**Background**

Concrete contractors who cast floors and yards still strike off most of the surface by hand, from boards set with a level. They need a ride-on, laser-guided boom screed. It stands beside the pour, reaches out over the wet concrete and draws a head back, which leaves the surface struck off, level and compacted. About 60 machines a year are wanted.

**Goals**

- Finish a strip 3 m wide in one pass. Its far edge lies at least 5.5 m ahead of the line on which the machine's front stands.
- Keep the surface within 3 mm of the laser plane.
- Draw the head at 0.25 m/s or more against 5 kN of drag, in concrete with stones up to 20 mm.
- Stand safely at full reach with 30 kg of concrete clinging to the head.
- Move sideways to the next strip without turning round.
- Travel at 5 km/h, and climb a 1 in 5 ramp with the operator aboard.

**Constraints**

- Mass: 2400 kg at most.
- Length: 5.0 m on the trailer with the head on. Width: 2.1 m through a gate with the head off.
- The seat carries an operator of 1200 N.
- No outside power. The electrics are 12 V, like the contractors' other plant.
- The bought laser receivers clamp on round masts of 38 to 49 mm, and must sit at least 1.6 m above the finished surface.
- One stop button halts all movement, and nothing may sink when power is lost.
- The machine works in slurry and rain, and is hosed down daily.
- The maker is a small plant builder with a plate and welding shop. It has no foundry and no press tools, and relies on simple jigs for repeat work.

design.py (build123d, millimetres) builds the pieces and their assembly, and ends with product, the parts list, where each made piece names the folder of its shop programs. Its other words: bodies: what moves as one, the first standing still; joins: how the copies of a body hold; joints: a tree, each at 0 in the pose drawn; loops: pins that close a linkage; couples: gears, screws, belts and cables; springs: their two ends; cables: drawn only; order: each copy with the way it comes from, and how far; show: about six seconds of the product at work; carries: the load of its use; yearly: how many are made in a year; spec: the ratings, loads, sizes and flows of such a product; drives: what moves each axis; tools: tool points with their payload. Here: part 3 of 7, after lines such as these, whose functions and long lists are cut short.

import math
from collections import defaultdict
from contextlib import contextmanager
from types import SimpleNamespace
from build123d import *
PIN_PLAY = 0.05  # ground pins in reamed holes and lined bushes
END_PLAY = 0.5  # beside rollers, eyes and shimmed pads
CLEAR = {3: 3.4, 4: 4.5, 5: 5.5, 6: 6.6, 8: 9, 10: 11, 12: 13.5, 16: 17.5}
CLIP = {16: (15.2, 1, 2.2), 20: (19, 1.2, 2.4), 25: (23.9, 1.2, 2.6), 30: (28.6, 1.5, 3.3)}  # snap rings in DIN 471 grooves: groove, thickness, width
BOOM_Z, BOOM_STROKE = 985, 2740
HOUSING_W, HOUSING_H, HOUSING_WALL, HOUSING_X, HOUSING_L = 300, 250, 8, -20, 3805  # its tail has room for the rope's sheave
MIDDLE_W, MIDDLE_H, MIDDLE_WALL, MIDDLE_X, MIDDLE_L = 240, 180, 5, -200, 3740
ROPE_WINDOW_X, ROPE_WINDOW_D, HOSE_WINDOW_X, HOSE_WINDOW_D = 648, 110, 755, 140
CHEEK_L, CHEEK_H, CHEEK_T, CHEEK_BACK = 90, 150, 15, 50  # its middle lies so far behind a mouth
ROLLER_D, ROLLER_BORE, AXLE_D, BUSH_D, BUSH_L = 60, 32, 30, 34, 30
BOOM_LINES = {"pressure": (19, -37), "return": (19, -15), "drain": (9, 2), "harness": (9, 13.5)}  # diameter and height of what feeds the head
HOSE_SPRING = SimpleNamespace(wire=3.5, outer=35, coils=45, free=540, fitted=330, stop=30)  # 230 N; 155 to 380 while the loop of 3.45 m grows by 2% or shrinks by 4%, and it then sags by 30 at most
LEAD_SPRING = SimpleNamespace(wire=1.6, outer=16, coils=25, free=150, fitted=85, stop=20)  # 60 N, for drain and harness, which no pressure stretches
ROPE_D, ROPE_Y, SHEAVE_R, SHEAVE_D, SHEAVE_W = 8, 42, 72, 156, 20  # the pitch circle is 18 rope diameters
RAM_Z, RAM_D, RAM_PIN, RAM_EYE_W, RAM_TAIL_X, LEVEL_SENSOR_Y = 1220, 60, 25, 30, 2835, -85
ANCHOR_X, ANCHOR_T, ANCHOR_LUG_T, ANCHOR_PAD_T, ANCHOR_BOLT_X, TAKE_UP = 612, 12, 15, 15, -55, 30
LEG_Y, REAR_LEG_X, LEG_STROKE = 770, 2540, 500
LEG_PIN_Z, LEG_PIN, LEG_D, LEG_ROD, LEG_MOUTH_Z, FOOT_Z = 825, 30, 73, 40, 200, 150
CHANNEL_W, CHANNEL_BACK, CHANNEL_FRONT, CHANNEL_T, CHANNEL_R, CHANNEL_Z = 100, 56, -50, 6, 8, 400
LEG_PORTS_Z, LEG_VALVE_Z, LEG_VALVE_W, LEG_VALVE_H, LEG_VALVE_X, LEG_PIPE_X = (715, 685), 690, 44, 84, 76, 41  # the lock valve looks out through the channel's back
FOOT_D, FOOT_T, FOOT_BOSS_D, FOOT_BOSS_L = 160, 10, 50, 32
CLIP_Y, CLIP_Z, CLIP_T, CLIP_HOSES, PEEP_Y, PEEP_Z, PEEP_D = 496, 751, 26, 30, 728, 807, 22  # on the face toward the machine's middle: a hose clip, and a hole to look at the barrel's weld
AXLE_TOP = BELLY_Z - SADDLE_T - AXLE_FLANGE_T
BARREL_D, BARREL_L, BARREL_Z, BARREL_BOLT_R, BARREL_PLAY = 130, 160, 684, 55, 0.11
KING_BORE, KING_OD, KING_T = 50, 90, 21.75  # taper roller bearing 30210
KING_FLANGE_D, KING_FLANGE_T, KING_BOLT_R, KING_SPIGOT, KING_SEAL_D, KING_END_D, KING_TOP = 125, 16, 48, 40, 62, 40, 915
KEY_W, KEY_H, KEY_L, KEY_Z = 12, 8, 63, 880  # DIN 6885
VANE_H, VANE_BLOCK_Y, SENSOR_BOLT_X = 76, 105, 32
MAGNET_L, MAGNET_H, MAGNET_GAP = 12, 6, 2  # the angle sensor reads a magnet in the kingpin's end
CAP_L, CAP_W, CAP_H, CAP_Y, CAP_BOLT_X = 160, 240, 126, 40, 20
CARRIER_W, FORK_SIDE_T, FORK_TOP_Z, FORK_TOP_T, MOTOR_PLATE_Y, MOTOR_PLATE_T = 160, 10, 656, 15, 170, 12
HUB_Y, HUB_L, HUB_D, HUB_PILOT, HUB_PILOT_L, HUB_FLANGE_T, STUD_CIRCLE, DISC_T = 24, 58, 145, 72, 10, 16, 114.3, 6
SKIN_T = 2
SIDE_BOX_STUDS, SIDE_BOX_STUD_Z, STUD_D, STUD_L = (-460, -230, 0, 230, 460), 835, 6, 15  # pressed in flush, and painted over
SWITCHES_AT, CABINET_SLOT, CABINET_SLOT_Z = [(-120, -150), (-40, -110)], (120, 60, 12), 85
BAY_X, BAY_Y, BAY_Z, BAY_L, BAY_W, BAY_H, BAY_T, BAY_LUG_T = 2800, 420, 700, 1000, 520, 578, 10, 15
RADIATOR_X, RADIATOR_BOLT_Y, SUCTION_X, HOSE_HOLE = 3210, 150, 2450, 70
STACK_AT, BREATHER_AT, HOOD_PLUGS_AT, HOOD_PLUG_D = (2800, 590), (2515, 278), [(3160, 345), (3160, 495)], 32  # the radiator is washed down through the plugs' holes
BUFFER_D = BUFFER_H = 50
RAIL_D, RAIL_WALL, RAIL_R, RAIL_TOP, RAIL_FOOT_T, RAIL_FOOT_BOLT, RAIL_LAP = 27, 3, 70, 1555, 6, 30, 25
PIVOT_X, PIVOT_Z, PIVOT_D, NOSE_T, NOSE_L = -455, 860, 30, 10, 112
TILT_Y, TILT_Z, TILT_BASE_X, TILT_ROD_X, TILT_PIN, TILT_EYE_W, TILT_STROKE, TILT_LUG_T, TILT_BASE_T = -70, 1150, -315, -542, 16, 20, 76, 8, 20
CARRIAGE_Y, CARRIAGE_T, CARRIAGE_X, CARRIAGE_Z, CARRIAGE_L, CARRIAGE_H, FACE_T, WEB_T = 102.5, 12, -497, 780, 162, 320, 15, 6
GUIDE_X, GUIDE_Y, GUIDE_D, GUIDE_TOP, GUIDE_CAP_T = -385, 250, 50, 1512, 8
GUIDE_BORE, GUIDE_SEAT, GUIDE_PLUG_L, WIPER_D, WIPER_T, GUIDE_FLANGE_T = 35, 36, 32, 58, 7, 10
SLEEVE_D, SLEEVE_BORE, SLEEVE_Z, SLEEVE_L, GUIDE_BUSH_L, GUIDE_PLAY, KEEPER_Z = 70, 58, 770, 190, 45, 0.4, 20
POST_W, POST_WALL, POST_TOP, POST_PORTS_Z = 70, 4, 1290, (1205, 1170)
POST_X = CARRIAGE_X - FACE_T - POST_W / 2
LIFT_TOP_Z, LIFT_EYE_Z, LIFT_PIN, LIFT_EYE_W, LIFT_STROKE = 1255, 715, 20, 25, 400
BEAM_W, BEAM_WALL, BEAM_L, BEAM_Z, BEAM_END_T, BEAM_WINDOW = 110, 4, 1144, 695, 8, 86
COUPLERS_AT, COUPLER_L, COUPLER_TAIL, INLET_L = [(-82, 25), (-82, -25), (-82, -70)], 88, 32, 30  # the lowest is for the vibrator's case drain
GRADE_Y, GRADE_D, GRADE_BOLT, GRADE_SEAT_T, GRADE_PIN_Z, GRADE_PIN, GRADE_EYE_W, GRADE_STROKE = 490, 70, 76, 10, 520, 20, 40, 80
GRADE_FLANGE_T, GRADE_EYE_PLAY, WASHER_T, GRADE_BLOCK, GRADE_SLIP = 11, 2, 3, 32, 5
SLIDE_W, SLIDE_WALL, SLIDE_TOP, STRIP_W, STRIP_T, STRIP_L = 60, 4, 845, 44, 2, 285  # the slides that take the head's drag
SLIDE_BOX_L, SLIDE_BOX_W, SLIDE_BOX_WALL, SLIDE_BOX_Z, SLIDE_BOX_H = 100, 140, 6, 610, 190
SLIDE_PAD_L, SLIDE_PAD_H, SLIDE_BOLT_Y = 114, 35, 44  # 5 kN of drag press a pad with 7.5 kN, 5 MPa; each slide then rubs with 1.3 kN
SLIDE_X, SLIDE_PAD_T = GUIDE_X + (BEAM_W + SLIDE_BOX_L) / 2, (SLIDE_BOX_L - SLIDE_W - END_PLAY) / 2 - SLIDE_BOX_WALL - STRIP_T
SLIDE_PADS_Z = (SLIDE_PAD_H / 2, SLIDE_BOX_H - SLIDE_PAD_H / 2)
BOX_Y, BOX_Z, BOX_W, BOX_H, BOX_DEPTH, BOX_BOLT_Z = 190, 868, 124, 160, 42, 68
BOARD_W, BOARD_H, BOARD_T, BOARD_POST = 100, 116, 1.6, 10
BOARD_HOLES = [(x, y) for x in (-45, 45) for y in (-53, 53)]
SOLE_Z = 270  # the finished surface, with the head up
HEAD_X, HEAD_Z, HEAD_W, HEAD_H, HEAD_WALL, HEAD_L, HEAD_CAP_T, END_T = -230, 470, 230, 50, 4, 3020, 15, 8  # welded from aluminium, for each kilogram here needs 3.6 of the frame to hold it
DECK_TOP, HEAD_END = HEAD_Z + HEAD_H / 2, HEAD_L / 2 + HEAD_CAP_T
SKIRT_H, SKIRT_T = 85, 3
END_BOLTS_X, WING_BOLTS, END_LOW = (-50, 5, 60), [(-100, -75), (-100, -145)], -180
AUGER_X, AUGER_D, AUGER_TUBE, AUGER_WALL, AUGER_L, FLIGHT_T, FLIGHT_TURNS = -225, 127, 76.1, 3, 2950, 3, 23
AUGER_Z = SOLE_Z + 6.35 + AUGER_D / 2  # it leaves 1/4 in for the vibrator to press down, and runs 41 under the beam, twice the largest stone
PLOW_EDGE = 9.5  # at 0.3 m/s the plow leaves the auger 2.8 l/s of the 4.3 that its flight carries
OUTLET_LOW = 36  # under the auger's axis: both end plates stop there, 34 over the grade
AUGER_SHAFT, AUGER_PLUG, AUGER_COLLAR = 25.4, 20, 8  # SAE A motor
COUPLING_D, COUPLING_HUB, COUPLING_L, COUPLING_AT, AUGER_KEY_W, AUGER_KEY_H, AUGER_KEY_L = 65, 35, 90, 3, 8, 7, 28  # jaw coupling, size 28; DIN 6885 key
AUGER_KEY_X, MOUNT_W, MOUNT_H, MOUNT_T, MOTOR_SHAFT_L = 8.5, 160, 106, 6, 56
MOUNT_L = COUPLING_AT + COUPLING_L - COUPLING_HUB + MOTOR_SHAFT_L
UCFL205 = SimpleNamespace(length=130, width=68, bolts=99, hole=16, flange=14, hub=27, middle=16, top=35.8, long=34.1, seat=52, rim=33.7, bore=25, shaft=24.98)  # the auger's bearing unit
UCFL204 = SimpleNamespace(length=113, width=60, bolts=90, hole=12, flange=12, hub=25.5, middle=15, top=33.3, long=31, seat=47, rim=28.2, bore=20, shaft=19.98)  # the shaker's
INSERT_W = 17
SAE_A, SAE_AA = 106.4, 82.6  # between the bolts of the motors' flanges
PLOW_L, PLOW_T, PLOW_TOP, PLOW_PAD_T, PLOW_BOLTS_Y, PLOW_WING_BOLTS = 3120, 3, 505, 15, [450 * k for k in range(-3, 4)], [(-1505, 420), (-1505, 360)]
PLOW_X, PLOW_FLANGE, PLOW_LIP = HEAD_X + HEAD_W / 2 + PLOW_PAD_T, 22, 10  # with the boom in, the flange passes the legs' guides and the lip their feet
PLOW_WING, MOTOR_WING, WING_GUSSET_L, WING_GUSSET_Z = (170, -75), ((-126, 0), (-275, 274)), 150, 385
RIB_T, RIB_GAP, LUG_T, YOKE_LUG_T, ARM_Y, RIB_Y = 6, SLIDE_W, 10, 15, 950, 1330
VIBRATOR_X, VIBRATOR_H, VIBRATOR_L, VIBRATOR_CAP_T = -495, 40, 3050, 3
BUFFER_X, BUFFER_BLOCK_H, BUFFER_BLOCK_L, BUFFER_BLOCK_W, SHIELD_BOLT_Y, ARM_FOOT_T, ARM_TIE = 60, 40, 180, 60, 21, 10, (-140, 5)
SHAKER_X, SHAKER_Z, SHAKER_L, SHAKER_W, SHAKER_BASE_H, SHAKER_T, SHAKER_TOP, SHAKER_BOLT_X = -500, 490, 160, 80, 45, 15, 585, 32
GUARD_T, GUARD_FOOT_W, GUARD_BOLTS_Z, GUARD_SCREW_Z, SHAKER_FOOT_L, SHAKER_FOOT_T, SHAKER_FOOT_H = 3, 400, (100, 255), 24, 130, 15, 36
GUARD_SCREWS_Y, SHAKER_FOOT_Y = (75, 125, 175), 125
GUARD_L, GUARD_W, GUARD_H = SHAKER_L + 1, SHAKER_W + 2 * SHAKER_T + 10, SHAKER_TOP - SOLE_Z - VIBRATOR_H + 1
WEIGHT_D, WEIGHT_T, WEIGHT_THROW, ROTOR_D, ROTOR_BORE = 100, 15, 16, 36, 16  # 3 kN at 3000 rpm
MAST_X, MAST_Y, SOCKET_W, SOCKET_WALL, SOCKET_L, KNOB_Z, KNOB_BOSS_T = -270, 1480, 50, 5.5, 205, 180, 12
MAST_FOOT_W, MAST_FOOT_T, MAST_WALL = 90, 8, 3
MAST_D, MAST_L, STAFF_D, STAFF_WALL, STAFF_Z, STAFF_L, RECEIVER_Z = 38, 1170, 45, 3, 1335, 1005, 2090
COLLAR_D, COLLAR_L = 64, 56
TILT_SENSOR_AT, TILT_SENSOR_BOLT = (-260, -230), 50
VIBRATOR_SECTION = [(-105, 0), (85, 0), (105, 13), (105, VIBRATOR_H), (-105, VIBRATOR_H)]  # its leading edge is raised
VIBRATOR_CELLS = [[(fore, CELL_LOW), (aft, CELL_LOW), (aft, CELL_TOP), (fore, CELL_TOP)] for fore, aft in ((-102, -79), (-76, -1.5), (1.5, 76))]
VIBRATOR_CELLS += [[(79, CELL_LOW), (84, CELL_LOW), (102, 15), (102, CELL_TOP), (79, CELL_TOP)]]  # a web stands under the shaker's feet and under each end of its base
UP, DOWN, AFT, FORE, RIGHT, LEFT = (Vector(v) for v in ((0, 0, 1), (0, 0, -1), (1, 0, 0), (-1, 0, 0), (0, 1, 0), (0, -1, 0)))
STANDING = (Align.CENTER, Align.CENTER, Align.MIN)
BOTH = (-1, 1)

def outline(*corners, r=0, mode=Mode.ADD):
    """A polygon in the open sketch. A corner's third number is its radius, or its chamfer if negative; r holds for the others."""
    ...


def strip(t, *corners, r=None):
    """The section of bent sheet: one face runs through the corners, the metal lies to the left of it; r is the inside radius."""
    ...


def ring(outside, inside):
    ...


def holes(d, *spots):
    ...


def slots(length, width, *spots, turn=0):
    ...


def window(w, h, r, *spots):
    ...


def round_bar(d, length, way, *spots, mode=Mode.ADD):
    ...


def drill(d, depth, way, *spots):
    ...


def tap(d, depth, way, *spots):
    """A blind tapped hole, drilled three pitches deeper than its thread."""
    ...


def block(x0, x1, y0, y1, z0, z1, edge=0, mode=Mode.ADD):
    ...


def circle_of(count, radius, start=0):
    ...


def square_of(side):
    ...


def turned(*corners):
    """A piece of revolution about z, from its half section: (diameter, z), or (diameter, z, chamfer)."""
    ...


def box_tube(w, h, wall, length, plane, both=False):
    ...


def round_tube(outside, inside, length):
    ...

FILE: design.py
def make_carriage_web():
    root = CARRIAGE_Y + CARRIAGE_T
    with BuildPart() as plate:
        with BuildSketch():
            outline((root, 0), (GUIDE_Y + 10, 0, 5), (GUIDE_Y + 10, SLEEVE_L - 18, 5), (GUIDE_Y - 30, SLEEVE_L - 10, 30), (root + 12, CARRIAGE_H - 10, 8), (root, CARRIAGE_H - 10))
            holes(6, *[(BOX_Y, BOX_Z + z * BOX_BOLT_Z - CARRIAGE_Z) for z in BOTH])
        extrude(amount=WEB_T)
    return plate.part


def make_guide_sleeve():
    with BuildPart() as sleeve:
        add(turned((SLEEVE_BORE, 0, 0.5), (SLEEVE_D, 0, 0.5), (SLEEVE_D, SLEEVE_L, 0.5), (SLEEVE_BORE, SLEEVE_L, 0.5), (SLEEVE_BORE, SLEEVE_L - GUIDE_BUSH_L), (56, SLEEVE_L - GUIDE_BUSH_L), (56, GUIDE_BUSH_L), (SLEEVE_BORE, GUIDE_BUSH_L)))
        drill(6, 10, LEFT, *[(0, SLEEVE_D / 2, z) for z in (KEEPER_Z, SLEEVE_L - KEEPER_Z)])
    return sleeve.part


def make_guide_bush():
    """A set screw stands in its groove, so that it can't walk out, and a wiper sits in its flange"""
    bore, seat, end, top = GUIDE_D + GUIDE_PLAY, SLEEVE_BORE + 0.08, 5 - GUIDE_BUSH_L, GUIDE_FLANGE_T
    groove = [(seat, -KEEPER_Z - 3.2), (SLEEVE_D - 16, -KEEPER_Z - 3.2), (SLEEVE_D - 16, 3.2 - KEEPER_Z), (seat, 3.2 - KEEPER_Z)]
    return turned((bore, end, 0.5), (seat, end, 1), *groove, (seat, 0), (SLEEVE_D - 2, 0), (SLEEVE_D - 2, top, 1), (WIPER_D - 0.1, top, 0.5), (WIPER_D - 0.1, top - WIPER_T), (bore, top - WIPER_T))


def make_lift_post():
    """Open to the front, where the lift cylinder goes in with its valve block."""
    half = POST_W / 2
    with BuildPart() as channel:
        with BuildSketch():
            strip(POST_WALL, (10 - half, -half), (half, -half), (half, half), (10 - half, half))
        extrude(amount=POST_TOP - CARRIAGE_Z)
        drill(LIFT_PIN, POST_W, RIGHT, (0, -half, LIFT_TOP_Z - CARRIAGE_Z))
    return channel.part


def make_tilt_lug():
    back = CARRIAGE_X - FACE_T - TILT_ROD_X
    with BuildPart() as plate:
        with BuildSketch():
            outline((back, -110), (back, 20, 18), (-20, 20, 18), (-20, -30, 20), (back - 12, -110, 4))
            holes(TILT_PIN, (0, 0))
        extrude(amount=TILT_LUG_T)
    return plate.part


def make_lift_beam():
    with BuildPart() as tube:
        add(box_tube(BEAM_W, BEAM_W, BEAM_WALL, BEAM_L, Plane.XZ, both=True))
        drill(GUIDE_D + 0.1, BEAM_WALL, DOWN, *[(0, y * GUIDE_Y, BEAM_W / 2) for y in BOTH])
        drill(CLEAR[16], BEAM_WALL, UP, *[(0, y * GUIDE_Y, -BEAM_W / 2) for y in BOTH])
        drill(GRADE_D + 0.2, BEAM_W, DOWN, *[(0, y * GRADE_Y, BEAM_W / 2) for y in BOTH])
    return tube.part

def make_beam_end():
    with BuildPart() as plate:
        with BuildSketch():
            outline((-110, -95), (75, -95), (75, 72), (-110, 72), r=18)
            window(BEAM_WINDOW, BEAM_WINDOW, 10, (0, 0))
            holes(20, *COUPLERS_AT)
        extrude(amount=BEAM_END_T)
    return plate.part


def make_grade_seat():
    with BuildPart() as plate:
        with BuildSketch():
            RectangleRounded(100, 100, 8)
            holes(GRADE_D + 0.4, (0, 0))
            holes(8, *square_of(GRADE_BOLT))
        extrude(amount=GRADE_SEAT_T)
    return plate.part


def make_slide_box():
    """Its walls back the four pads; a slide post rises through it, with room to lean as the head rolls"""
    with BuildPart() as tube:
        add(box_tube(SLIDE_BOX_L, SLIDE_BOX_W, SLIDE_BOX_WALL, SLIDE_BOX_H, Plane.XY))
        for out in (FORE, AFT):
            drill(CLEAR[6], SLIDE_BOX_WALL, -out, *[out * SLIDE_BOX_L / 2 + (0, y * SLIDE_BOLT_Y, z) for y in BOTH for z in SLIDE_PADS_Z])
    return tube.part


def make_slide_pad():
    """Its thickness is cut to suit its box; its screws only keep it in place"""
    with BuildPart() as pad:
        block(-SLIDE_PAD_L / 2, SLIDE_PAD_L / 2, -SLIDE_PAD_H / 2, SLIDE_PAD_H / 2, 0, SLIDE_PAD_T)
        drill(6, SLIDE_PAD_T, UP, (SLIDE_BOLT_Y, 0, 0), (-SLIDE_BOLT_Y, 0, 0))
    return pad.part


def make_lift_lug():
    back = GUIDE_X - BEAM_W / 2 - POST_X
    with BuildPart() as plate:
        with BuildSketch():
            outline((back, -68), (back, 25), (-24, 25, 22), (-24, -24, 22))
            holes(LIFT_PIN, (0, 0))
        extrude(amount=LUG_T)
    return plate.part


def make_guide_rod():
    """Hard-chromed tube, quenched and tempered to a yield of 650 MPa, with a seat in each end: the rated drag bends it to 241, and a stalled plow to 350."""
    length, deep = GUIDE_TOP - (BEAM_Z - BEAM_W / 2 + BEAM_WALL), GUIDE_PLUG_L
    return turned((GUIDE_SEAT, 0, 1.5), (GUIDE_D, 0, 1.5), (GUIDE_D, length, 1.5), (GUIDE_SEAT, length, 1.5), (GUIDE_SEAT, length - deep), (GUIDE_BORE, length - deep), (GUIDE_BORE, deep), (GUIDE_SEAT, deep))


def make_guide_plug():
    """Welded into a guide rod's foot, and dressed flush"""
    return turned((16, 0), (GUIDE_SEAT - 0.1, 0, 1.5), (GUIDE_SEAT - 0.1, GUIDE_PLUG_L, 0.5), (16, GUIDE_PLUG_L))


def make_guide_cap():
    return turned((0, -20), (GUIDE_SEAT + 0.06, -20, 1), (GUIDE_SEAT + 0.06, 0), (62, 0, 0.5), (62, GUIDE_CAP_T, 1.5), (0, GUIDE_CAP_T))


# ======================================================================== head


def make_head_beam():
    return box_tube(HEAD_W, HEAD_H, HEAD_WALL, HEAD_L, Plane.XZ, both=True)


def make_head_cap():
    with BuildPart() as plate:
        with BuildSketch():
            RectangleRounded(HEAD_W + 10, HEAD_H + 10, 6)
            holes(10, *[(x, 0) for x in END_BOLTS_X])
        extrude(amount=HEAD_CAP_T)
    return plate.part


def end_plate(*lower):
    """It hangs a flanged bearing unit UCFL205 from the beam's end; lower is its outline below the beam."""
    x, z = AUGER_X - HEAD_X, AUGER_Z - HEAD_Z
    with BuildPart() as plate:
        with BuildSketch():
            outline(*lower, (112, 32), (-122, 32), r=8)
            slots(19, CLEAR[10], *[(x, 0) for x in END_BOLTS_X], turn=90)  # to set the auger's height
            holes(42, (x, z))
            holes(CLEAR[12], *[(x + end * UCFL205.bolts / 2, z) for end in BOTH])
        extrude(amount=END_T)
    return plate.part


def make_bearing_plate():
    low = AUGER_Z - HEAD_Z - OUTLET_LOW
    return end_plate((-122, -40, 20), (-66, -75, 20), (-66, low, 25), (74, low, 25), (74, -40, 15), (112, -32))


def make_drive_plate():
    """Cut away below the bearing and toward the plow, where the auger puts out its surplus."""
    low, back = AUGER_Z - HEAD_Z - OUTLET_LOW, AUGER_X - HEAD_X + MOUNT_W / 2 + 6
    with BuildPart() as plate:
        add(end_plate((-122, END_LOW - 5), (-82, END_LOW - 5), (-70, low), (back, low, 5), (back, -40, 10), (112, -32)))
        drill(8, END_T, UP, *[(x, z, 0) for x, z in WING_BOLTS])
    return plate.part


def make_motor_mount():
    """Stands over the coupling, for a motor with an SAE A flange."""
    with BuildPart() as bracket:
        with BuildSketch(Plane.XZ):
            strip(MOUNT_T, (MOUNT_W / 2, 0), (MOUNT_W / 2, MOUNT_L), (-MOUNT_W / 2, MOUNT_L), (-MOUNT_W / 2, 0), r=CHANNEL_R)
        extrude(amount=MOUNT_H / 2, both=True)
        block(-MOUNT_W, MOUNT_W, OUTLET_LOW - 4, MOUNT_H, 0, MOUNT_L - 30, mode=Mode.SUBTRACT)  # its legs leave the outlet free
        drill(82.8, MOUNT_T, DOWN, (0, 0, MOUNT_L))
        drill(CLEAR[12], MOUNT_T, DOWN, (SAE_A / 2, 0, MOUNT_L), (-SAE_A / 2, 0, MOUNT_L))
    return bracket.part


def make_auger_skirt():
    """Keeps feet and splashes from the auger."""
    with BuildPart() as plate:
        with BuildSketch():
            Rectangle(HEAD_L, SKIRT_H)
        extrude(amount=SKIRT_T)
    return plate.part


def make_plow_pad():
    """It reaches down behind the plow and backs it."""
    with BuildPart() as plate:
        with BuildSketch():
            outline((-25, 17), (-25, -40), (-14, -125), (14, -125), (25, -40), (25, 17), r=5)
            holes(10, (0, 0))
        extrude(amount=PLOW_PAD_T)
    return plate.part


def make_plow():
    with BuildPart() as blade:
        with BuildSketch():
            strip(PLOW_T, (PLOW_FLANGE, PLOW_TOP - SOLE_Z), (0, PLOW_TOP - SOLE_Z), (0, PLOW_EDGE + 42), (PLOW_LIP, PLOW_EDGE))
        extrude(amount=PLOW_L / 2, both=True)
        with BuildSketch(Plane((0, 0, 0), x_dir=DOWN, z_dir=AFT)):
            with Locations(*[(y, HEAD_Z - SOLE_Z) for y in PLOW_BOLTS_Y]):
                SlotOverall(21, CLEAR[10], rotation=90)
            with Locations(*[(y, z - SOLE_Z) for y, z in PLOW_WING_BOLTS]):
                Circle(CLEAR[10] / 2)
        extrude(amount=PLOW_T, mode=Mode.SUBTRACT)
    return blade.part


def make_plow_wing():
    with BuildPart() as wing:
        with BuildSketch(Plane.XY.offset(PLOW_EDGE + 47)):
            strip(PLOW_T, (0, 110), (0, 0), PLOW_WING)
        extrude(amount=PLOW_TOP - SOLE_Z - PLOW_EDGE - 57)
        with BuildSketch(Plane.XY.offset(PLOW_EDGE)):
            strip(PLOW_T, [0.2 * v for v in PLOW_WING], PLOW_WING)
        extrude(amount=47)
        drill(CLEAR[10], PLOW_T, AFT, *[(0, y + PLOW_L / 2 + 5, z - SOLE_Z) for y, z in PLOW_WING_BOLTS])
    return wing.part


def make_motor_wing():
    """Trails behind the auger's motor, and turns the surplus out onto the unfinished side."""
    with BuildPart() as wing:
        with BuildSketch(Plane.XY.offset(END_LOW)):
            strip(PLOW_T, MOTOR_WING[1], MOTOR_WING[0], (-82, 0))
        extrude(amount=170)
        drill(CLEAR[8], PLOW_T, RIGHT, *[(x, 0, z) for x, z in WING_BOLTS])
    return wing.part


def make_wing_gusset():
    """Stiffens a wing on its outer face."""
    with BuildPart() as plate:
        with BuildSketch():
            outline((0, 0), (WING_GUSSET_L, 0), (WING_GUSSET_L, 5), (12, 40, 4), (0, 40, 4))
        extrude(amount=PLOW_T)
    return plate.part


def over_beam(back, low):
    """The corners of a rib that lie on the head beam's top and front."""
    return [(back, HEAD_H / 2), (-HEAD_W / 2, HEAD_H / 2, 2 * HEAD_WALL), (-HEAD_W / 2, low)]


def make_yoke_cheek():
    with BuildPart() as plate:
        with BuildSketch():
            outline(*over_beam(105, -17), (-135, -17, 6), (-198, 14, 12), (-198, 84, 10), (-105, 90, 20), (-10, 90, 20), (105, 38, 6))
        extrude(amount=RIB_T)
    return plate.part


def make_yoke_lug():
    with BuildPart() as plate:
        with BuildSketch():
            Rectangle(RIB_GAP, 56)
            holes(GRADE_PIN, (0, 0))
        extrude(amount=YOKE_LUG_T)
    return plate.part


def make_slotted_yoke_lug():
    with BuildPart() as plate:
        with BuildSketch():
            Rectangle(RIB_GAP, 56)
            window(GRADE_BLOCK + 2 * GRADE_SLIP, GRADE_BLOCK + 0.3, 1, (0, 0))  # lets the head roll
        extrude(amount=YOKE_LUG_T)
    return plate.part


def make_grade_block():
    """Tight on the pin, it gives it a flat to slide on in the slot"""
    with BuildPart() as bar:
        block(-GRADE_BLOCK / 2, GRADE_BLOCK / 2, -GRADE_BLOCK / 2, GRADE_BLOCK / 2, 0, YOKE_LUG_T - END_PLAY)
        drill(GRADE_PIN - 2 * PIN_PLAY, YOKE_LUG_T, UP, (0, 0, 0))
    return bar.part


def make_slide_post():
    """Takes the plow's drag and the head's pitching moment up to the lift beam, so that grade rods and pins only lift"""
    return box_tube(SLIDE_W, SLIDE_W, SLIDE_WALL, SLIDE_TOP - DECK_TOP, Plane.XY)


def make_wear_strip():
    """Polished, and bonded to a bare face of a slide post, so that no pad runs on paint"""
    with BuildPart() as plate:
        with BuildSketch():
            RectangleRounded(STRIP_W, STRIP_L, 4)
        extrude(amount=STRIP_T)
    return plate.part


def make_vibrator_arm():
    with BuildPart() as plate:
        with BuildSketch():
            outline(*over_beam(95, -78), (-365, -78, 8), (-365, 35, 25), (-250, 62, 40), (-60, 62, 40), (95, 40, 6))
            holes(CLEAR[10], ARM_TIE)
        extrude(amount=RIB_T)
    return plate.part


def make_arm_foot():
    with BuildPart() as plate:
        with BuildSketch():
            Rectangle(2 * BUFFER_X + 60, RIB_GAP)
            holes(CLEAR[10], (BUFFER_X, 0), (-BUFFER_X, 0))
        extrude(amount=ARM_FOOT_T)
    return plate.part


def make_arm_tie():
    """A spacer on the bolt that ties a pair of arms together."""
    return round_tube(20, 12, RIB_GAP)


def make_beam_rib():
    with BuildPart() as plate:
        with BuildSketch():
            outline(*over_beam(40, -135), (-143, -135, 8), (-143, 44, 22), (40, 40, 6))
        extrude(amount=RIB_T)
    return plate.part


def make_mast_socket():
    with BuildPart() as tube:
        add(box_tube(SOCKET_W, SOCKET_W, SOCKET_WALL, SOCKET_L, Plane.XY))
        drill(CLEAR[10], SOCKET_WALL, LEFT, (0, SOCKET_W / 2, KNOB_Z))
    return tube.part


def make_knob_boss():
    with BuildPart() as plate:
        with BuildSketch():
            RectangleRounded(26, 30, 4)
            holes(10, (0, 0))
        extrude(amount=KNOB_BOSS_T)
    return plate.part


def make_mast_foot():
    with BuildPart() as plate:
        with BuildSketch():
            RectangleRounded(HEAD_W - 20, MAST_FOOT_W, 6)
        extrude(amount=MAST_FOOT_T)
    return plate.part


def make_socket_gusset():
    with BuildPart() as plate:
        with BuildSketch():
            outline((0, 0), (95, 0), (55, SOCKET_L - 5, 10), (0, SOCKET_L - 5))
        extrude(amount=RIB_T)
    return plate.part


def make_mast_tube():
    return round_tube(MAST_D, MAST_D - 2 * MAST_WALL, MAST_L)


def make_mast_staff():
    return round_tube(STAFF_D, STAFF_D - 2 * STAFF_WALL, STAFF_L)


def make_mast_collar():
    with BuildPart() as collar:
        add(turned((MAST_D + 0.6, -COLLAR_L / 2, 0.5), (COLLAR_D, -COLLAR_L / 2, 2), (COLLAR_D, COLLAR_L / 2, 2), (STAFF_D + 0.1, COLLAR_L / 2, 0.5), (STAFF_D + 0.1, 0), (MAST_D + 0.6, 0)))
        drill(10, COLLAR_D / 2, LEFT, (0, COLLAR_D / 2, -COLLAR_L / 4))
    return collar.part


def make_sensor_pad():
    with BuildPart() as plate:
        with BuildSketch():
            RectangleRounded(60, 2 * TILT_SENSOR_BOLT + 24, 6)
            holes(6, (0, TILT_SENSOR_BOLT), (0, -TILT_SENSOR_BOLT))
        extrude(amount=8)
    return plate.part


def make_auger_tube():
    return round_tube(AUGER_TUBE, AUGER_TUBE - 2 * AUGER_WALL, AUGER_L)


def auger_end(shoulder, length):
    """Its plug is welded into the tube; the shaft runs in a bearing unit."""
    plug = AUGER_TUBE - 2 * AUGER_WALL - 0.3
    return turned((0, -AUGER_PLUG), (plug, -AUGER_PLUG, 1), (plug, 0), (AUGER_TUBE, 0), (AUGER_TUBE, AUGER_COLLAR, 2), (34, AUGER_COLLAR), (34, shoulder, 1), (UCFL205.shaft, shoulder), (UCFL205.shaft, length, 1), (0, length))


def make_auger_stub():
    plate = HEAD_END - AUGER_L / 2
    return auger_end(plate - 3, plate + END_T + UCFL205.top + 4)


def make_auger_hub():
    plate = HEAD_END - AUGER_L / 2
    length = plate + END_T + COUPLING_AT + COUPLING_HUB
    with BuildPart() as hub:
        add(auger_end(plate - UCFL205.top - 1, length))
        with BuildSketch(Plane.YZ.offset(AUGER_KEY_X)):
            with Locations((0, length - COUPLING_HUB / 2)):
                SlotOverall(AUGER_KEY_L, AUGER_KEY_W, rotation=90)
        extrude(amount=AUGER_KEY_H, mode=Mode.SUBTRACT)
    return hub.part


def make_vibrator_plate():
    with BuildPart() as profile:
        with BuildSketch(Plane.XZ):
            outline(*VIBRATOR_SECTION)
            for cell in VIBRATOR_CELLS:
                outline(*cell, mode=Mode.SUBTRACT)
        extrude(amount=VIBRATOR_L / 2 - VIBRATOR_CAP_T, both=True)
    return profile.part


def make_vibrator_cap():
    """Welded tight all round, so that no slurry gets into the cells."""
    with BuildPart() as plate:
        with BuildSketch():
            outline(*VIBRATOR_SECTION, r=2)
        extrude(amount=VIBRATOR_CAP_T)
    return plate.part


def make_buffer_block():
    with BuildPart() as bar:
        block(-BUFFER_BLOCK_L / 2, BUFFER_BLOCK_L / 2, -BUFFER_BLOCK_W / 2, BUFFER_BLOCK_W / 2, 0, BUFFER_BLOCK_H)
        drill(10, BUFFER_BLOCK_H, UP, (BUFFER_X, 0, 0), (-BUFFER_X, 0, 0))
        tap(6, 14, AFT, *[(-BUFFER_BLOCK_L / 2, y * SHIELD_BOLT_Y, BUFFER_BLOCK_H / 2) for y in BOTH])
    return bar.part


def make_block_shield():
    """Keeps the paste off a buffer block's face."""
    with BuildPart() as plate:
        with BuildSketch():
            RectangleRounded(120, BUFFER_BLOCK_H - 2, 4)
            holes(CLEAR[6], (SHIELD_BOLT_Y, 0), (-SHIELD_BOLT_Y, 0))
        extrude(amount=GUARD_T)
    return plate.part


def make_shaker_base():
    with BuildPart() as bar:
        block(-SHAKER_L / 2, SHAKER_L / 2, -SHAKER_W / 2, SHAKER_W / 2, 0, SHAKER_BASE_H)
        for side in (LEFT, RIGHT):
            tap(10, 22, -side, *[side * SHAKER_W / 2 + (x * SHAKER_BOLT_X, 0, 27) for x in BOTH])
    return bar.part


def make_shaker_foot():
    """Leads the shaker's force out along the vibrator plate."""
    with BuildPart() as bar:
        block(0, SHAKER_FOOT_T, -SHAKER_FOOT_L / 2, SHAKER_FOOT_L / 2, 0, SHAKER_FOOT_H)
        drill(6, SHAKER_FOOT_T, AFT, *[(0, y - SHAKER_FOOT_Y, GUARD_SCREW_Z) for y in GUARD_SCREWS_Y])
    return bar.part


def shaker_cheek(pilot, spacing):
    low = SOLE_Z + VIBRATOR_H - SHAKER_Z
    with BuildPart() as plate:
        with BuildSketch():
            outline((-SHAKER_L / 2, low + 10), (SHAKER_L / 2, low + 10), (SHAKER_L / 2, SHAKER_TOP - SHAKER_Z), (-SHAKER_L / 2, SHAKER_TOP - SHAKER_Z), r=5)
            holes(CLEAR[10], *[(x * SHAKER_BOLT_X, low + 27) for x in BOTH])
            holes(pilot, (0, 0))
            holes(10, (0, spacing / 2), (0, -spacing / 2))
        extrude(amount=SHAKER_T)
        tap(6, 16, AFT, *[(-SHAKER_L / 2, low + z, SHAKER_T / 2) for z in GUARD_BOLTS_Z])
    return plate.part


def make_bearing_cheek():
    """For a flanged bearing unit UCFL204."""
    return shaker_cheek(35, UCFL204.bolts)


def make_motor_cheek():
    """For a motor with an SAE AA flange."""
    return shaker_cheek(51, SAE_AA)


def make_shaker_guard():
    """With its back and the two cheeks it shuts the weights in on all sides."""
    foot = GUARD_FOOT_W / 2
    with BuildPart() as guard:
        with BuildSketch(Plane.XZ):
            strip(GUARD_T, (0, 8), (0, GUARD_H), (GUARD_L + GUARD_T, GUARD_H), r=4)
        extrude(amount=foot, both=True)
        with BuildSketch(Plane.YZ.offset(-GUARD_T)):
            outline((-foot, 0, 0), (foot, 0, 0), (foot, 42, 10), (GUARD_W / 2, 60, 70), (GUARD_W / 2, GUARD_H + 9, 0), (-GUARD_W / 2, GUARD_H + 9, 0), (-GUARD_W / 2, 60, 70), (-foot, 42, 10))
        extrude(amount=2 * GUARD_L, mode=Mode.INTERSECT)
        drill(CLEAR[6], GUARD_T, FORE, *[(0, y * (SHAKER_W + SHAKER_T) / 2, z) for y in BOTH for z in GUARD_BOLTS_Z], *[(0, end * y, GUARD_SCREW_Z) for end in BOTH for y in GUARD_SCREWS_Y])
        drill(6, GUARD_T, FORE, *[(0, y, SHAKER_Z - SOLE_Z - VIBRATOR_H + 30 + z) for y, z in [(0, 0), *circle_of(6, 12), *circle_of(12, 24)]])  # to look at the weights
    return guard.part


def make_guard_back():
    """Welded under the guard's roof"""
    with BuildPart() as plate:
        with BuildSketch():
            outline((-GUARD_W / 2, 20, 5), (GUARD_W / 2, 20, 5), (GUARD_W / 2, GUARD_H), (-GUARD_W / 2, GUARD_H))
        extrude(amount=GUARD_T)
    return plate.part


def make_shaker_shaft():
    with BuildPart() as shaft:
        add(turned((0, -89), (UCFL204.shaft, -89, 1), (UCFL204.shaft, -36), (ROTOR_D, -36, 1), (ROTOR_D, 36, 1), (ROTOR_BORE, 36, 0.5), (ROTOR_BORE, 6), (0, 6)))
        drill(8, ROTOR_D / 2, FORE, (ROTOR_D / 2, 0, 26))
    return shaft.part


def make_shaker_weight():
    with BuildPart() as plate:
        with BuildSketch():
            with Locations((WEIGHT_THROW, 0)):
                Circle(WEIGHT_D / 2)
            holes(ROTOR_D + 0.3, (0, 0))
        extrude(amount=WEIGHT_T)
    return plate.part


def make_driver_board():
    """Takes orders from the CAN bus and switches the head's valve coils"""
    with BuildPart() as plate:
        with BuildSketch():
            Rectangle(BOARD_W, BOARD_H)
            holes(3.2, *BOARD_HOLES)
        extrude(amount=BOARD_T)
    return plate.part


# ======================================================================== bought: fasteners and bearings

FLANGE_HEADS = {5: (8, 5.4, 11.8, 1), 6: (10, 6.6, 14.2, 1.1), 8: (13, 8.1, 18, 1.2), 10: (15, 9.2, 22.3, 1.5), 12: (16, 11.5, 26.6, 1.8), 16: (21, 14.4, 35, 2.4)}  # DIN 6921: flats, height, flange, edge
NUTS = {6: (10, 5.2, 7), 8: (13, 6.8, 9.2), 10: (16, 8.4, 11.4), 12: (18, 10.8, 14.4)}  # with nylon insert: flats, the hexagon's height, whole height
SCREW_HEADS = {3: (5.5, 3), 4: (7, 4)}  # ISO 4762


def make_bolt(d, length):
    flats, high, flange, edge = FLANGE_HEADS[d]
    with BuildPart() as bolt:
        with BuildSketch():
            RegularPolygon(flats / 2, 6, major_radius=False)
        extrude(amount=high)
        add(turned((0, -length), (d, -length, 0.6), (d, 0), (flange, 0), (flange, edge), (flats - 1, edge + 0.22 * (flange - flats)), (0, edge + 0.22 * (flange - flats))))
    return bolt.part


def make_screw(d, length):
    head, high = SCREW_HEADS[d]
    with BuildPart() as screw:
        add(turned((0, -length), (d, -length, 0.3), (d, 0), (head, 0), (head, high, 0.3), (0, high)))
        with BuildSketch(Plane.XY.offset(high)):
            RegularPolygon(d * 0.4, 6, major_radius=False)
        extrude(amount=-high / 2, mode=Mode.SUBTRACT)
    return screw.part


def make_pad_screw():
    """ISO 7380: its low head lets the grade cylinder's flange pass."""
    return turned((0, -16), (6, -16, 0.6), (6, 0), (10.5, 0), (10.5, 0.5), (9.5, 1.3), (4.6, 3.3), (4, 3.3), (4, 1), (0, 1))


def hexagon(d, flats, high):
    with BuildPart() as nut:
        with BuildSketch():
            RegularPolygon(flats / 2, 6, major_radius=False)
            holes(d, (0, 0))
        extrude(amount=high)
    return nut.part


def make_nut(d):
    flats, high, whole = NUTS[d]
    with BuildPart() as nut:
        add(hexagon(d, flats, high))
        add(turned((d, high), (0.94 * flats, high), (0.94 * flats, whole, 0.07 * flats), (d, whole)))
    return nut.part


def make_cover_stud():
    return turned((0, 0), (STUD_D, 0), (STUD_D, STUD_L, 0.6), (0, STUD_L))


def make_bulkhead_nut():
    return hexagon(20, 27, 6)


def make_hub_nut():
    return hexagon(20, 30, 20)


def make_sealing_washer():
    return round_tube(11, 6.7, 1)


def make_gauge_bolt():
    with BuildPart() as bolt:
        add(make_bolt(10, 20))
        drill(4, 17, UP, (0, 0, -20))
        drill(3, 10, RIGHT, (0, -5, -5))
    return bolt.part


def make_retaining_ring(d):
    """A plain snap ring without lugs; its gap is drawn as a slit"""
    groove, thick, wide = CLIP[d]
    with BuildPart() as clip:
        with BuildSketch():
            ring(groove + 2 * wide, groove)
            Rectangle(d, 0.3, align=(Align.MIN, Align.CENTER), mode=Mode.SUBTRACT)
        extrude(amount=thick)
    return clip.part


def grub(d, length):
    return turned((0, -length), (d, -length, d / 10), (d, 0, 0.4), (d / 2, 0), (d / 2, -0.36 * d), (0, -0.36 * d))


def make_set_screw():
    return grub(8, 10)


def make_grub_screw():
    return grub(6, 5)


def make_bush_screw():
    return grub(6, 8)


def make_track_plug():
    return grub(10, 8)


def make_port_plug():
    return turned((0, -12), (20, -12, 1), (20, 0), (25, 0), (25, 4, 1), (10, 4), (10, -4), (0, -4))


def tube_plug(head, bore):
    return turned((bore - 5, -15), (bore + 0.04, -15, 1), (bore + 0.04, 0), (head, 0), (head, 4, 1.5), (0, 4), (0, 0), (bore - 5, 0))


def make_rail_plug():
    return tube_plug(RAIL_D, RAIL_D - 2 * RAIL_WALL)


def make_mast_plug():
    return tube_plug(MAST_D - 1, MAST_D - 2 * MAST_WALL)


def make_staff_plug():
    return tube_plug(STAFF_D, STAFF_D - 2 * STAFF_WALL)


def make_hood_plug():
    """Its barb snaps behind the sheet."""
    return turned((HOOD_PLUG_D - 3, -8), (HOOD_PLUG_D - 1, -8), (HOOD_PLUG_D + 1, -SKIN_T), (HOOD_PLUG_D, -SKIN_T), (HOOD_PLUG_D, 0), (HOOD_PLUG_D + 6, 0), (HOOD_PLUG_D + 6, 3, 1.5), (0, 3), (0, 0), (HOOD_PLUG_D - 3, 0))


def make_beam_cap():
    with BuildPart() as cap:
        with BuildSketch():
            RectangleRounded(BEAM_WINDOW + 6, BEAM_WINDOW + 6, 13)
        extrude(amount=3)
        with BuildSketch():
            RectangleRounded(BEAM_WINDOW + 0.04, BEAM_WINDOW + 0.04, 10)
            window(BEAM_WINDOW - 4, BEAM_WINDOW - 4, 8, (0, 0))
        extrude(amount=-12)
    return cap.part


def make_cable_grommet():
    """For an opening in sheet, which lies from z = 0 up; the small lip goes through it."""
    wide, high, r = CABINET_SLOT
    with BuildPart() as grommet:
        for z, thick, lip in ((-2, 2, 1), (0, SKIN_T, 0), (SKIN_T, 3, 5)):
            with BuildSketch(Plane.XY.offset(z)):
                RectangleRounded(wide + 2 * lip, high + 2 * lip, r + lip)
                window(wide - 6, high - 6, r - 3, (0, 0))
            extrude(amount=thick)
    return grommet.part


def make_hose_grommet():
    d, bore = HOSE_HOLE, HOSE_HOLE - 14
    return turned((bore, -2), (d + 2, -2), (d + 2, 0), (d, 0), (d, BAY_T), (d + 10, BAY_T), (d + 10, BAY_T + 3, 1), (bore, BAY_T + 3, 1))


def make_window_grommet():
    d, bore = HOSE_WINDOW_D, HOSE_WINDOW_D - 6
    return turned((bore, -1.5, 1), (d + 2, -1.5), (d + 2, 0), (d, 0), (d, HOUSING_WALL), (d + 6, HOUSING_WALL), (d + 6, HOUSING_WALL + 1), (bore, HOUSING_WALL + 1, 1))


def line_stop(spring, d):
    """Two halves, screwed together round a line, with a spigot that centres its spring; drawn as one"""
    spigot, outside = spring.outer - 2 * spring.wire - 0.2, spring.outer + 1
    return turned((d, -2 * spring.wire), (spigot, -2 * spring.wire, 0.5), (spigot, 0), (outside, 0), (outside, spring.stop), (d, spring.stop))


def make_hose_stop():
    return line_stop(HOSE_SPRING, BOOM_LINES["pressure"][0])


def make_lead_stop():
    return line_stop(LEAD_SPRING, BOOM_LINES["drain"][0])


def make_hose_clip():
    """For two hoses, which run along x; its bolt goes down between them."""
    with BuildPart() as clip:
        block(-15, 15, -27, 27, 0, CLIP_T, edge=2)
        drill(13, 30, AFT, *[(-15, y * CLIP_HOSES / 2, CLIP_T / 2) for y in BOTH])
        drill(CLEAR[6], CLIP_T, UP, (0, 0, 0))
    return clip.part


def make_roller_bush():
    return round_tube(BUSH_D, AXLE_D, BUSH_L)


def make_sheave_bush():
    return round_tube(BUSH_D, AXLE_D, SHEAVE_W)


def make_pivot_bush():
    return turned((PIVOT_D, -14), (BUSH_D, -14, 0.5), (BUSH_D, 0), (42, 0), (42, 2), (PIVOT_D, 2))


def make_taper_cup():
    return turned((73.5, 0), (KING_OD, 0, 1), (KING_OD, 17, 0.3), (83.2, 17))


def make_taper_cone():
    """The inner ring with its rollers and cage."""
    return turned((KING_BORE, 1.75, 0.3), (62, 1.75), (66, 3.5), (75.42, 3.5), (83.12, 17), (70, 19), (68, KING_T), (KING_BORE, KING_T, 1))


def make_kingpin_seal():
    return turned((KING_SEAL_D, 0), (KING_OD, 0), (KING_OD, 10, 0.5), (84, 10), (84, 3), (68, 3), (68, 8), (KING_SEAL_D, 8))


def make_kingpin_nut():
    with BuildPart() as nut:
        add(turned((KING_BORE, 0), (70, 0, 4), (70, 11, 0.5), (KING_BORE, 11)))
        with BuildSketch():
            with PolarLocations(35, 4):
                Rectangle(5, 6)
        extrude(amount=11, mode=Mode.SUBTRACT)
    return nut.part


def make_kingpin_key():
    with BuildPart() as key:
        with BuildSketch():
            SlotOverall(KEY_L, KEY_W)
        extrude(amount=KEY_H)
    return key.part


def make_auger_key():
    with BuildPart() as key:
        with BuildSketch():
            SlotOverall(AUGER_KEY_L, AUGER_KEY_W)
        extrude(amount=AUGER_KEY_H)
    return key.part

def make_auger_coupling():
    """Two keyed hubs with a spider between their jaws; the auger's end lies at z = 0."""
    far = COUPLING_L - COUPLING_HUB
    with BuildPart() as coupling:
        add(turned((25.02, 0, 0.5), (48, 0, 1), (48, 22), (COUPLING_D, 22), (COUPLING_D, COUPLING_L - 22), (48, COUPLING_L - 22), (48, COUPLING_L, 1), (AUGER_SHAFT + 0.04, COUPLING_L, 0.5),
                   (AUGER_SHAFT + 0.04, far - END_PLAY), (0, far - END_PLAY), (0, COUPLING_HUB + END_PLAY), (25.02, COUPLING_HUB + END_PLAY)))
        block(0, 15.8, -AUGER_KEY_W / 2, AUGER_KEY_W / 2, 0, COUPLING_HUB, mode=Mode.SUBTRACT)
        block(0, 15.8, -3.2, 3.2, far, COUPLING_L, mode=Mode.SUBTRACT)
        with BuildSketch(Plane.XY.offset(COUPLING_HUB)):
            with PolarLocations(COUPLING_D / 2, 8):
                Rectangle(3, 9)
        extrude(amount=far - COUPLING_HUB, mode=Mode.SUBTRACT)
    return coupling.part


def make_grade_washer():
    return round_tube(37, 21, WASHER_T)


def make_rod_wiper():
    return turned((GUIDE_D + 2, 0), (WIPER_D, 0, 0.5), (WIPER_D, WIPER_T), (GUIDE_D + 4, WIPER_T), (GUIDE_D, WIPER_T + 2.5), (GUIDE_D, WIPER_T - 1))


def oval_flange(spacing, middle, ear, t, hole):
    with BuildPart() as flange:
        with BuildSketch():
            Circle(middle / 2)
            outline((-spacing / 2 - ear / 2, -ear * 0.3), (0, -middle * 0.49, 0), (spacing / 2 + ear / 2, -ear * 0.3), (spacing / 2 + ear / 2, ear * 0.3), (0, middle * 0.49, 0), (-spacing / 2 - ear / 2, ear * 0.3), r=ear * 0.3)
            holes(hole, (spacing / 2, 0), (-spacing / 2, 0))
        extrude(amount=t)
    return flange.part


def unit_housing(size):
    with BuildPart() as housing:
        with BuildSketch():
            Circle(size.width / 2)
            with Locations((-size.bolts / 2, 0), (size.bolts / 2, 0)):
                Circle((size.length - size.bolts) / 2)
            make_hull()
        extrude(amount=size.flange)
        fillet(housing.edges().group_by(Axis.Z)[-1], 1.5)
        with Locations((0, 0, size.flange)):
            Cone(size.width / 2 - 2, 0.46 * size.width, size.hub - size.flange, align=STANDING)
        with Locations(Pos(0, 0, (size.flange + size.hub) / 2 + 1) * Rot(0, 0, -50) * Rot(0, 90, 0)):  # the grease nipple
            Cylinder(3.5, size.width / 2 + 4, align=STANDING)
            Cylinder(2.2, size.width / 2 + 8, align=STANDING)
        with Locations((0, 0, size.middle)):
            Sphere(size.seat / 2 + 0.05, mode=Mode.SUBTRACT)  # the insert swivels in this seat
        with Locations((0, 0, size.middle / 2)):
            Box(size.seat + 0.1, INSERT_W + 0.6, size.middle, mode=Mode.SUBTRACT)  # it goes in here, turned on edge
        Cylinder(0.43 * size.width, 0.7 * size.flange, mode=Mode.SUBTRACT)
        drill(size.hole, size.flange, UP, (-size.bolts / 2, 0, 0), (size.bolts / 2, 0, 0))
    return housing.part


def unit_outer_ring(size):
    with BuildPart() as outer:
        with Locations((0, 0, size.middle)):
            Sphere(size.seat / 2)
            Cylinder(size.seat, INSERT_W, mode=Mode.INTERSECT)
            Cylinder(size.rim / 2 + 0.05, INSERT_W, mode=Mode.SUBTRACT)
            with Locations((0, 0, -INSERT_W / 2), (0, 0, INSERT_W / 2)):
                Cylinder(0.2 * size.rim + 0.3 * size.seat, 2.4, mode=Mode.SUBTRACT)  # the seals lie a little deep
    return outer.part


def grubs(size):
    """Where the two grub screws meet the shaft, and the way that each looks."""
    ways = [Vector(*spot) for spot in circle_of(3, 1, 20)[::2]]
    return [(way * (size.shaft / 2) + UP * (size.top - 4.5), way) for way in ways]


def unit_inner_ring(size):
    low = size.top - size.long
    with BuildPart() as inner:
        add(turned((size.bore, low), (size.rim, low, 0.6), (size.rim, size.top, 0.6), (size.bore, size.top)))
        for spot, way in grubs(size):
            drill(6, 8, way, spot - way * 2)
    return inner.part


def make_auger_bearing_housing():
    return unit_housing(UCFL205)


def make_auger_bearing_outer_ring():
    return unit_outer_ring(UCFL205)


def make_auger_bearing_inner_ring():
    return unit_inner_ring(UCFL205)


def make_shaker_bearing_housing():
    return unit_housing(UCFL204)


def make_shaker_bearing_outer_ring():
    return unit_outer_ring(UCFL204)


def make_shaker_bearing_inner_ring():
    return unit_inner_ring(UCFL204)


def make_buffer():
    with BuildPart() as buffer:
        add(turned((0, -28), (10, -28, 0.8), (10, 0), (BUFFER_D, 0), (BUFFER_D, 3), (46, 12), (46, 38), (BUFFER_D, BUFFER_H - 3), (BUFFER_D, BUFFER_H), (0, BUFFER_H)))
        drill(10, 14, DOWN, (0, 0, BUFFER_H))
    return buffer.part


def star_knob(stud):
    with BuildPart() as knob:
        add(turned((0, -stud), (10, -stud, 0.8), (10, 0), (22, 0), (22, 16), (50, 20), (50, 32, 3), (0, 32)))
        drill(14, 20, UP, *[(x, y, 14) for x, y in circle_of(7, 27)])
    return knob.part


def make_mast_knob():
    return star_knob(30)


def make_door_knob():
    return star_knob(15)


def make_mast_lever():
    """A clamping lever; its arm points along x."""
    with BuildPart() as lever:
        add(turned((0, -20), (10, -20, 0.8), (10, 0), (19, 0), (19, 30, 3), (0, 30)))
        with Locations(Location((0, 0, 22), (0, -15, 0))):
            block(0, 80, -7, 7, -4, 5, edge=3)
    return lever.part


def swaged_stud(length):
    return turned((0, -length), (10, -length, 0.8), (10, 0), (16, 0), (16, 8), (13, 9), (13, 62, 2), (ROPE_D, 62), (ROPE_D, 12), (0, 12))


def make_rope_terminal():
    return swaged_stud(28)


def make_rope_adjuster():
    return swaged_stud(2 * TAKE_UP)


# ======================================================================== bought: cylinders and motors


def cylinder_eye(pin_d, outside, width, neck):
    """An eye on the y axis; its neck rises along z."""
    with BuildPart() as eye:
        round_bar(outside, width, RIGHT, (0, -width / 2, 0))
        block(-outside * 0.35, outside * 0.35, -min(width, outside * 0.7) / 2, min(width, outside * 0.7) / 2, 0, neck + 1)
        drill(pin_d + 0.1, width, RIGHT, (0, -width / 2, 0))
    return eye.part


def cylinder_tube(outside, bore, rod, start, base, chamber, gland):
    floor, roof, end = start + base, start + base + chamber, start + base + chamber + gland
    return turned((0, start), (outside, start, 2), (outside, end, 2), (rod + 0.1, end), (rod + 0.1, roof), (bore, roof), (bore, floor), (0, floor))


def piston_rod(bore, piston, rod, length):
    """From the piston's back, along z."""
    return turned((0, 0), (bore - 0.1, 0), (bore - 0.1, piston), (rod, piston), (rod, length), (0, length))


def eyed_rod(bore, piston, rod, length, pin_d, eye, width):
    with BuildPart() as piece:
        add(piston_rod(bore, piston, rod, length - eye / 2 - 6))
        with Locations(Location((0, 0, length), (180, 0, 0))):
            add(cylinder_eye(pin_d, eye, width, eye / 2 + 6))
    return piece.part


LEG_PISTON_Z, RAM_PISTON, LIFT_PISTON, TILT_PISTON, GRADE_PISTON_Z, GRADE_TOP = 780, 55, 36, 28, 755, 815  # the pistons' backs


def make_leg_cylinder():
    """Its eye is a cross tube that fills the channel."""
    valve = LEG_PIN_Z - LEG_VALVE_Z
    with BuildPart() as barrel:
        add(cylinder_tube(LEG_D, 63, LEG_ROD, 30, 15, LEG_STROKE + 35, 45))
        add(cylinder_eye(LEG_PIN, 56, CHANNEL_W - 2 * (CHANNEL_T + END_PLAY), 30))
        block(32, LEG_VALVE_X, -LEG_VALVE_W / 2, LEG_VALVE_W / 2, valve - LEG_VALVE_H / 2, valve + LEG_VALVE_H / 2, edge=3)  # lock valve with both ports and the pressure sensor
        round_bar(11, 520, UP, (LEG_PIPE_X, 0, 52))  # feed pipes to both ends
    return barrel.part


def make_leg_rod():
    shoulder = LEG_PISTON_Z - FOOT_Z - FOOT_T - FOOT_BOSS_L
    with BuildPart() as rod:
        add(piston_rod(63, 35, LEG_ROD, shoulder))
        round_bar(24, 28, UP, (0, 0, shoulder))
    return rod.part


def make_boom_cylinder():
    with BuildPart() as barrel:
        add(cylinder_tube(RAM_D, 50, 35, 30, 25, BOOM_STROKE + 50, 90))
        add(cylinder_eye(RAM_PIN, 50, RAM_EYE_W, 30))
        block(26, 62, -25, 25, 275, 355, edge=3)  # both ports
        round_bar(22, 36, LEFT, (44, -24, 315))  # the pull line's relief
        round_bar(14, 22, AFT, (22, 0, 45))  # the position sensor's socket
        block(26, 66, -28, 28, 2655, 2750, edge=3)  # counterbalance valve
        round_bar(14, 2310, UP, (44, 0, 350))  # feed pipe to the rod side
        drill(12, 12, FORE, (66, 0, 2680), (66, 0, 2728))
    return barrel.part


def make_boom_rod():
    return eyed_rod(50, 50, 35, RAM_TAIL_X - RAM_PISTON - MIDDLE_X - CHEEK_BACK, RAM_PIN, 50, RAM_EYE_W)


def make_lift_cylinder():
    with BuildPart() as barrel:
        add(cylinder_tube(55, 45, 25, 24, 12, LIFT_STROKE + 25, 40))
        add(cylinder_eye(LIFT_PIN, 34, POST_W - 2 * POST_WALL - 2 * END_PLAY, 24))
        block(-58, -23.5, -20, 20, 30, 125, edge=3)  # lock valve with both ports, and the position sensor's socket
        round_bar(10, 335, UP, (-31.5, 0, 120))  # feed pipe to the rod side
    return barrel.part


def make_lift_rod():
    return eyed_rod(45, 25, 25, LIFT_TOP_Z - LIFT_PISTON - LIFT_EYE_Z, LIFT_PIN, 40, LIFT_EYE_W)


def make_tilt_cylinder():
    with BuildPart() as barrel:
        add(cylinder_tube(50, 40, 20, 19, 9, TILT_STROKE + 20, 27))
        add(cylinder_eye(TILT_PIN, 30, TILT_EYE_W, 19))
        round_bar(20, 12, AFT, (21, 0, 36), (21, 0, 120))
    return barrel.part


def make_tilt_rod():
    return eyed_rod(40, 20, 20, TILT_BASE_X - TILT_ROD_X - TILT_PISTON - TILT_STROKE / 2, TILT_PIN, 30, TILT_EYE_W)


def make_grade_cylinder():
    seat = GRADE_TOP - (BEAM_Z + BEAM_W / 2 + GRADE_SEAT_T)
    with BuildPart() as barrel:
        add(cylinder_tube(GRADE_D, 55, 40, 0, 20, GRADE_STROKE + 30, 60))
        with BuildSketch(Plane.XY.offset(seat - GRADE_FLANGE_T)):
            RectangleRounded(100, 100, 12)
            holes(GRADE_D - 2, (0, 0))
            holes(CLEAR[8], *square_of(GRADE_BOLT))
        extrude(amount=GRADE_FLANGE_T)
        round_bar(14, 14, DOWN, (0, 20, 1), (0, -20, 1))  # the position sensor's two bus sockets
    return barrel.part


def make_grade_rod():
    return eyed_rod(55, 30, 40, GRADE_PISTON_Z - GRADE_PIN_Z, GRADE_PIN, 44, GRADE_EYE_W)


def make_steering_actuator():
    top = AXLE_TOP + CAP_H - SKIN_T - BARREL_Z - BARREL_L
    with BuildPart() as case:
        add(turned((56.1, -4), (KING_OD - 0.1, -4, 1), (KING_OD - 0.1, 0), (BARREL_D, 0), (BARREL_D, VANE_H, 2), (56.1, VANE_H), (56.1, 60), (76.1, 60), (76.1, 12), (56.1, 12)))
        block(-34, 34, 58, VANE_BLOCK_Y + 18, 4, 64, edge=3)  # holding valves
        round_bar(18, top - 60, UP, *[(x * CAP_BOLT_X, VANE_BLOCK_Y, 60) for x in BOTH])
        drill(6, 14, DOWN, *[(x * CAP_BOLT_X, VANE_BLOCK_Y, top) for x in BOTH], *[(x * (SENSOR_BOLT_X + 8), 0, VANE_H) for x in BOTH])
        drill(CLEAR[10], VANE_H, UP, *[(x, y, 0) for x, y in circle_of(4, BARREL_BOLT_R, 45)])
    return case.part


def make_steering_rotor():
    with BuildPart() as rotor:
        add(turned((KING_END_D, 0, 0.5), (56, 0), (56, 12.05), (76, 12.05), (76, 59.95), (56, 59.95), (56, VANE_H - 2), (KING_END_D, VANE_H - 2)))
        block(0, KING_END_D / 2 + 3.3, -KEY_W / 2, KEY_W / 2, 0, VANE_H, mode=Mode.SUBTRACT)
    return rotor.part


def make_steering_sensor():
    with BuildPart() as sensor:
        add(oval_flange(2 * SENSOR_BOLT_X + 16, 62, 18, 5, CLEAR[6]))
        add(turned((0, 0), (48, 0), (48, 22, 2), (0, 22)))
        round_bar(14, 18, RIGHT, (0, 20, 13))
        drill(26, KING_TOP + MAGNET_H + MAGNET_GAP - BARREL_Z - BARREL_L - VANE_H, UP, (0, 0, 0))  # its sensing face
    return sensor.part


def make_steering_magnet():
    """A hexagon screw with the magnet potted in its head."""
    with BuildPart() as screw:
        with BuildSketch():
            RegularPolygon(13 / 2, 6, major_radius=False)
        extrude(amount=MAGNET_H)
        add(turned((0, -MAGNET_L), (8, -MAGNET_L, 0.6), (8, 0), (0, 0)))
    return screw.part


WHEEL_SHOULDER = MOTOR_PLATE_Y - HUB_Y - HUB_L
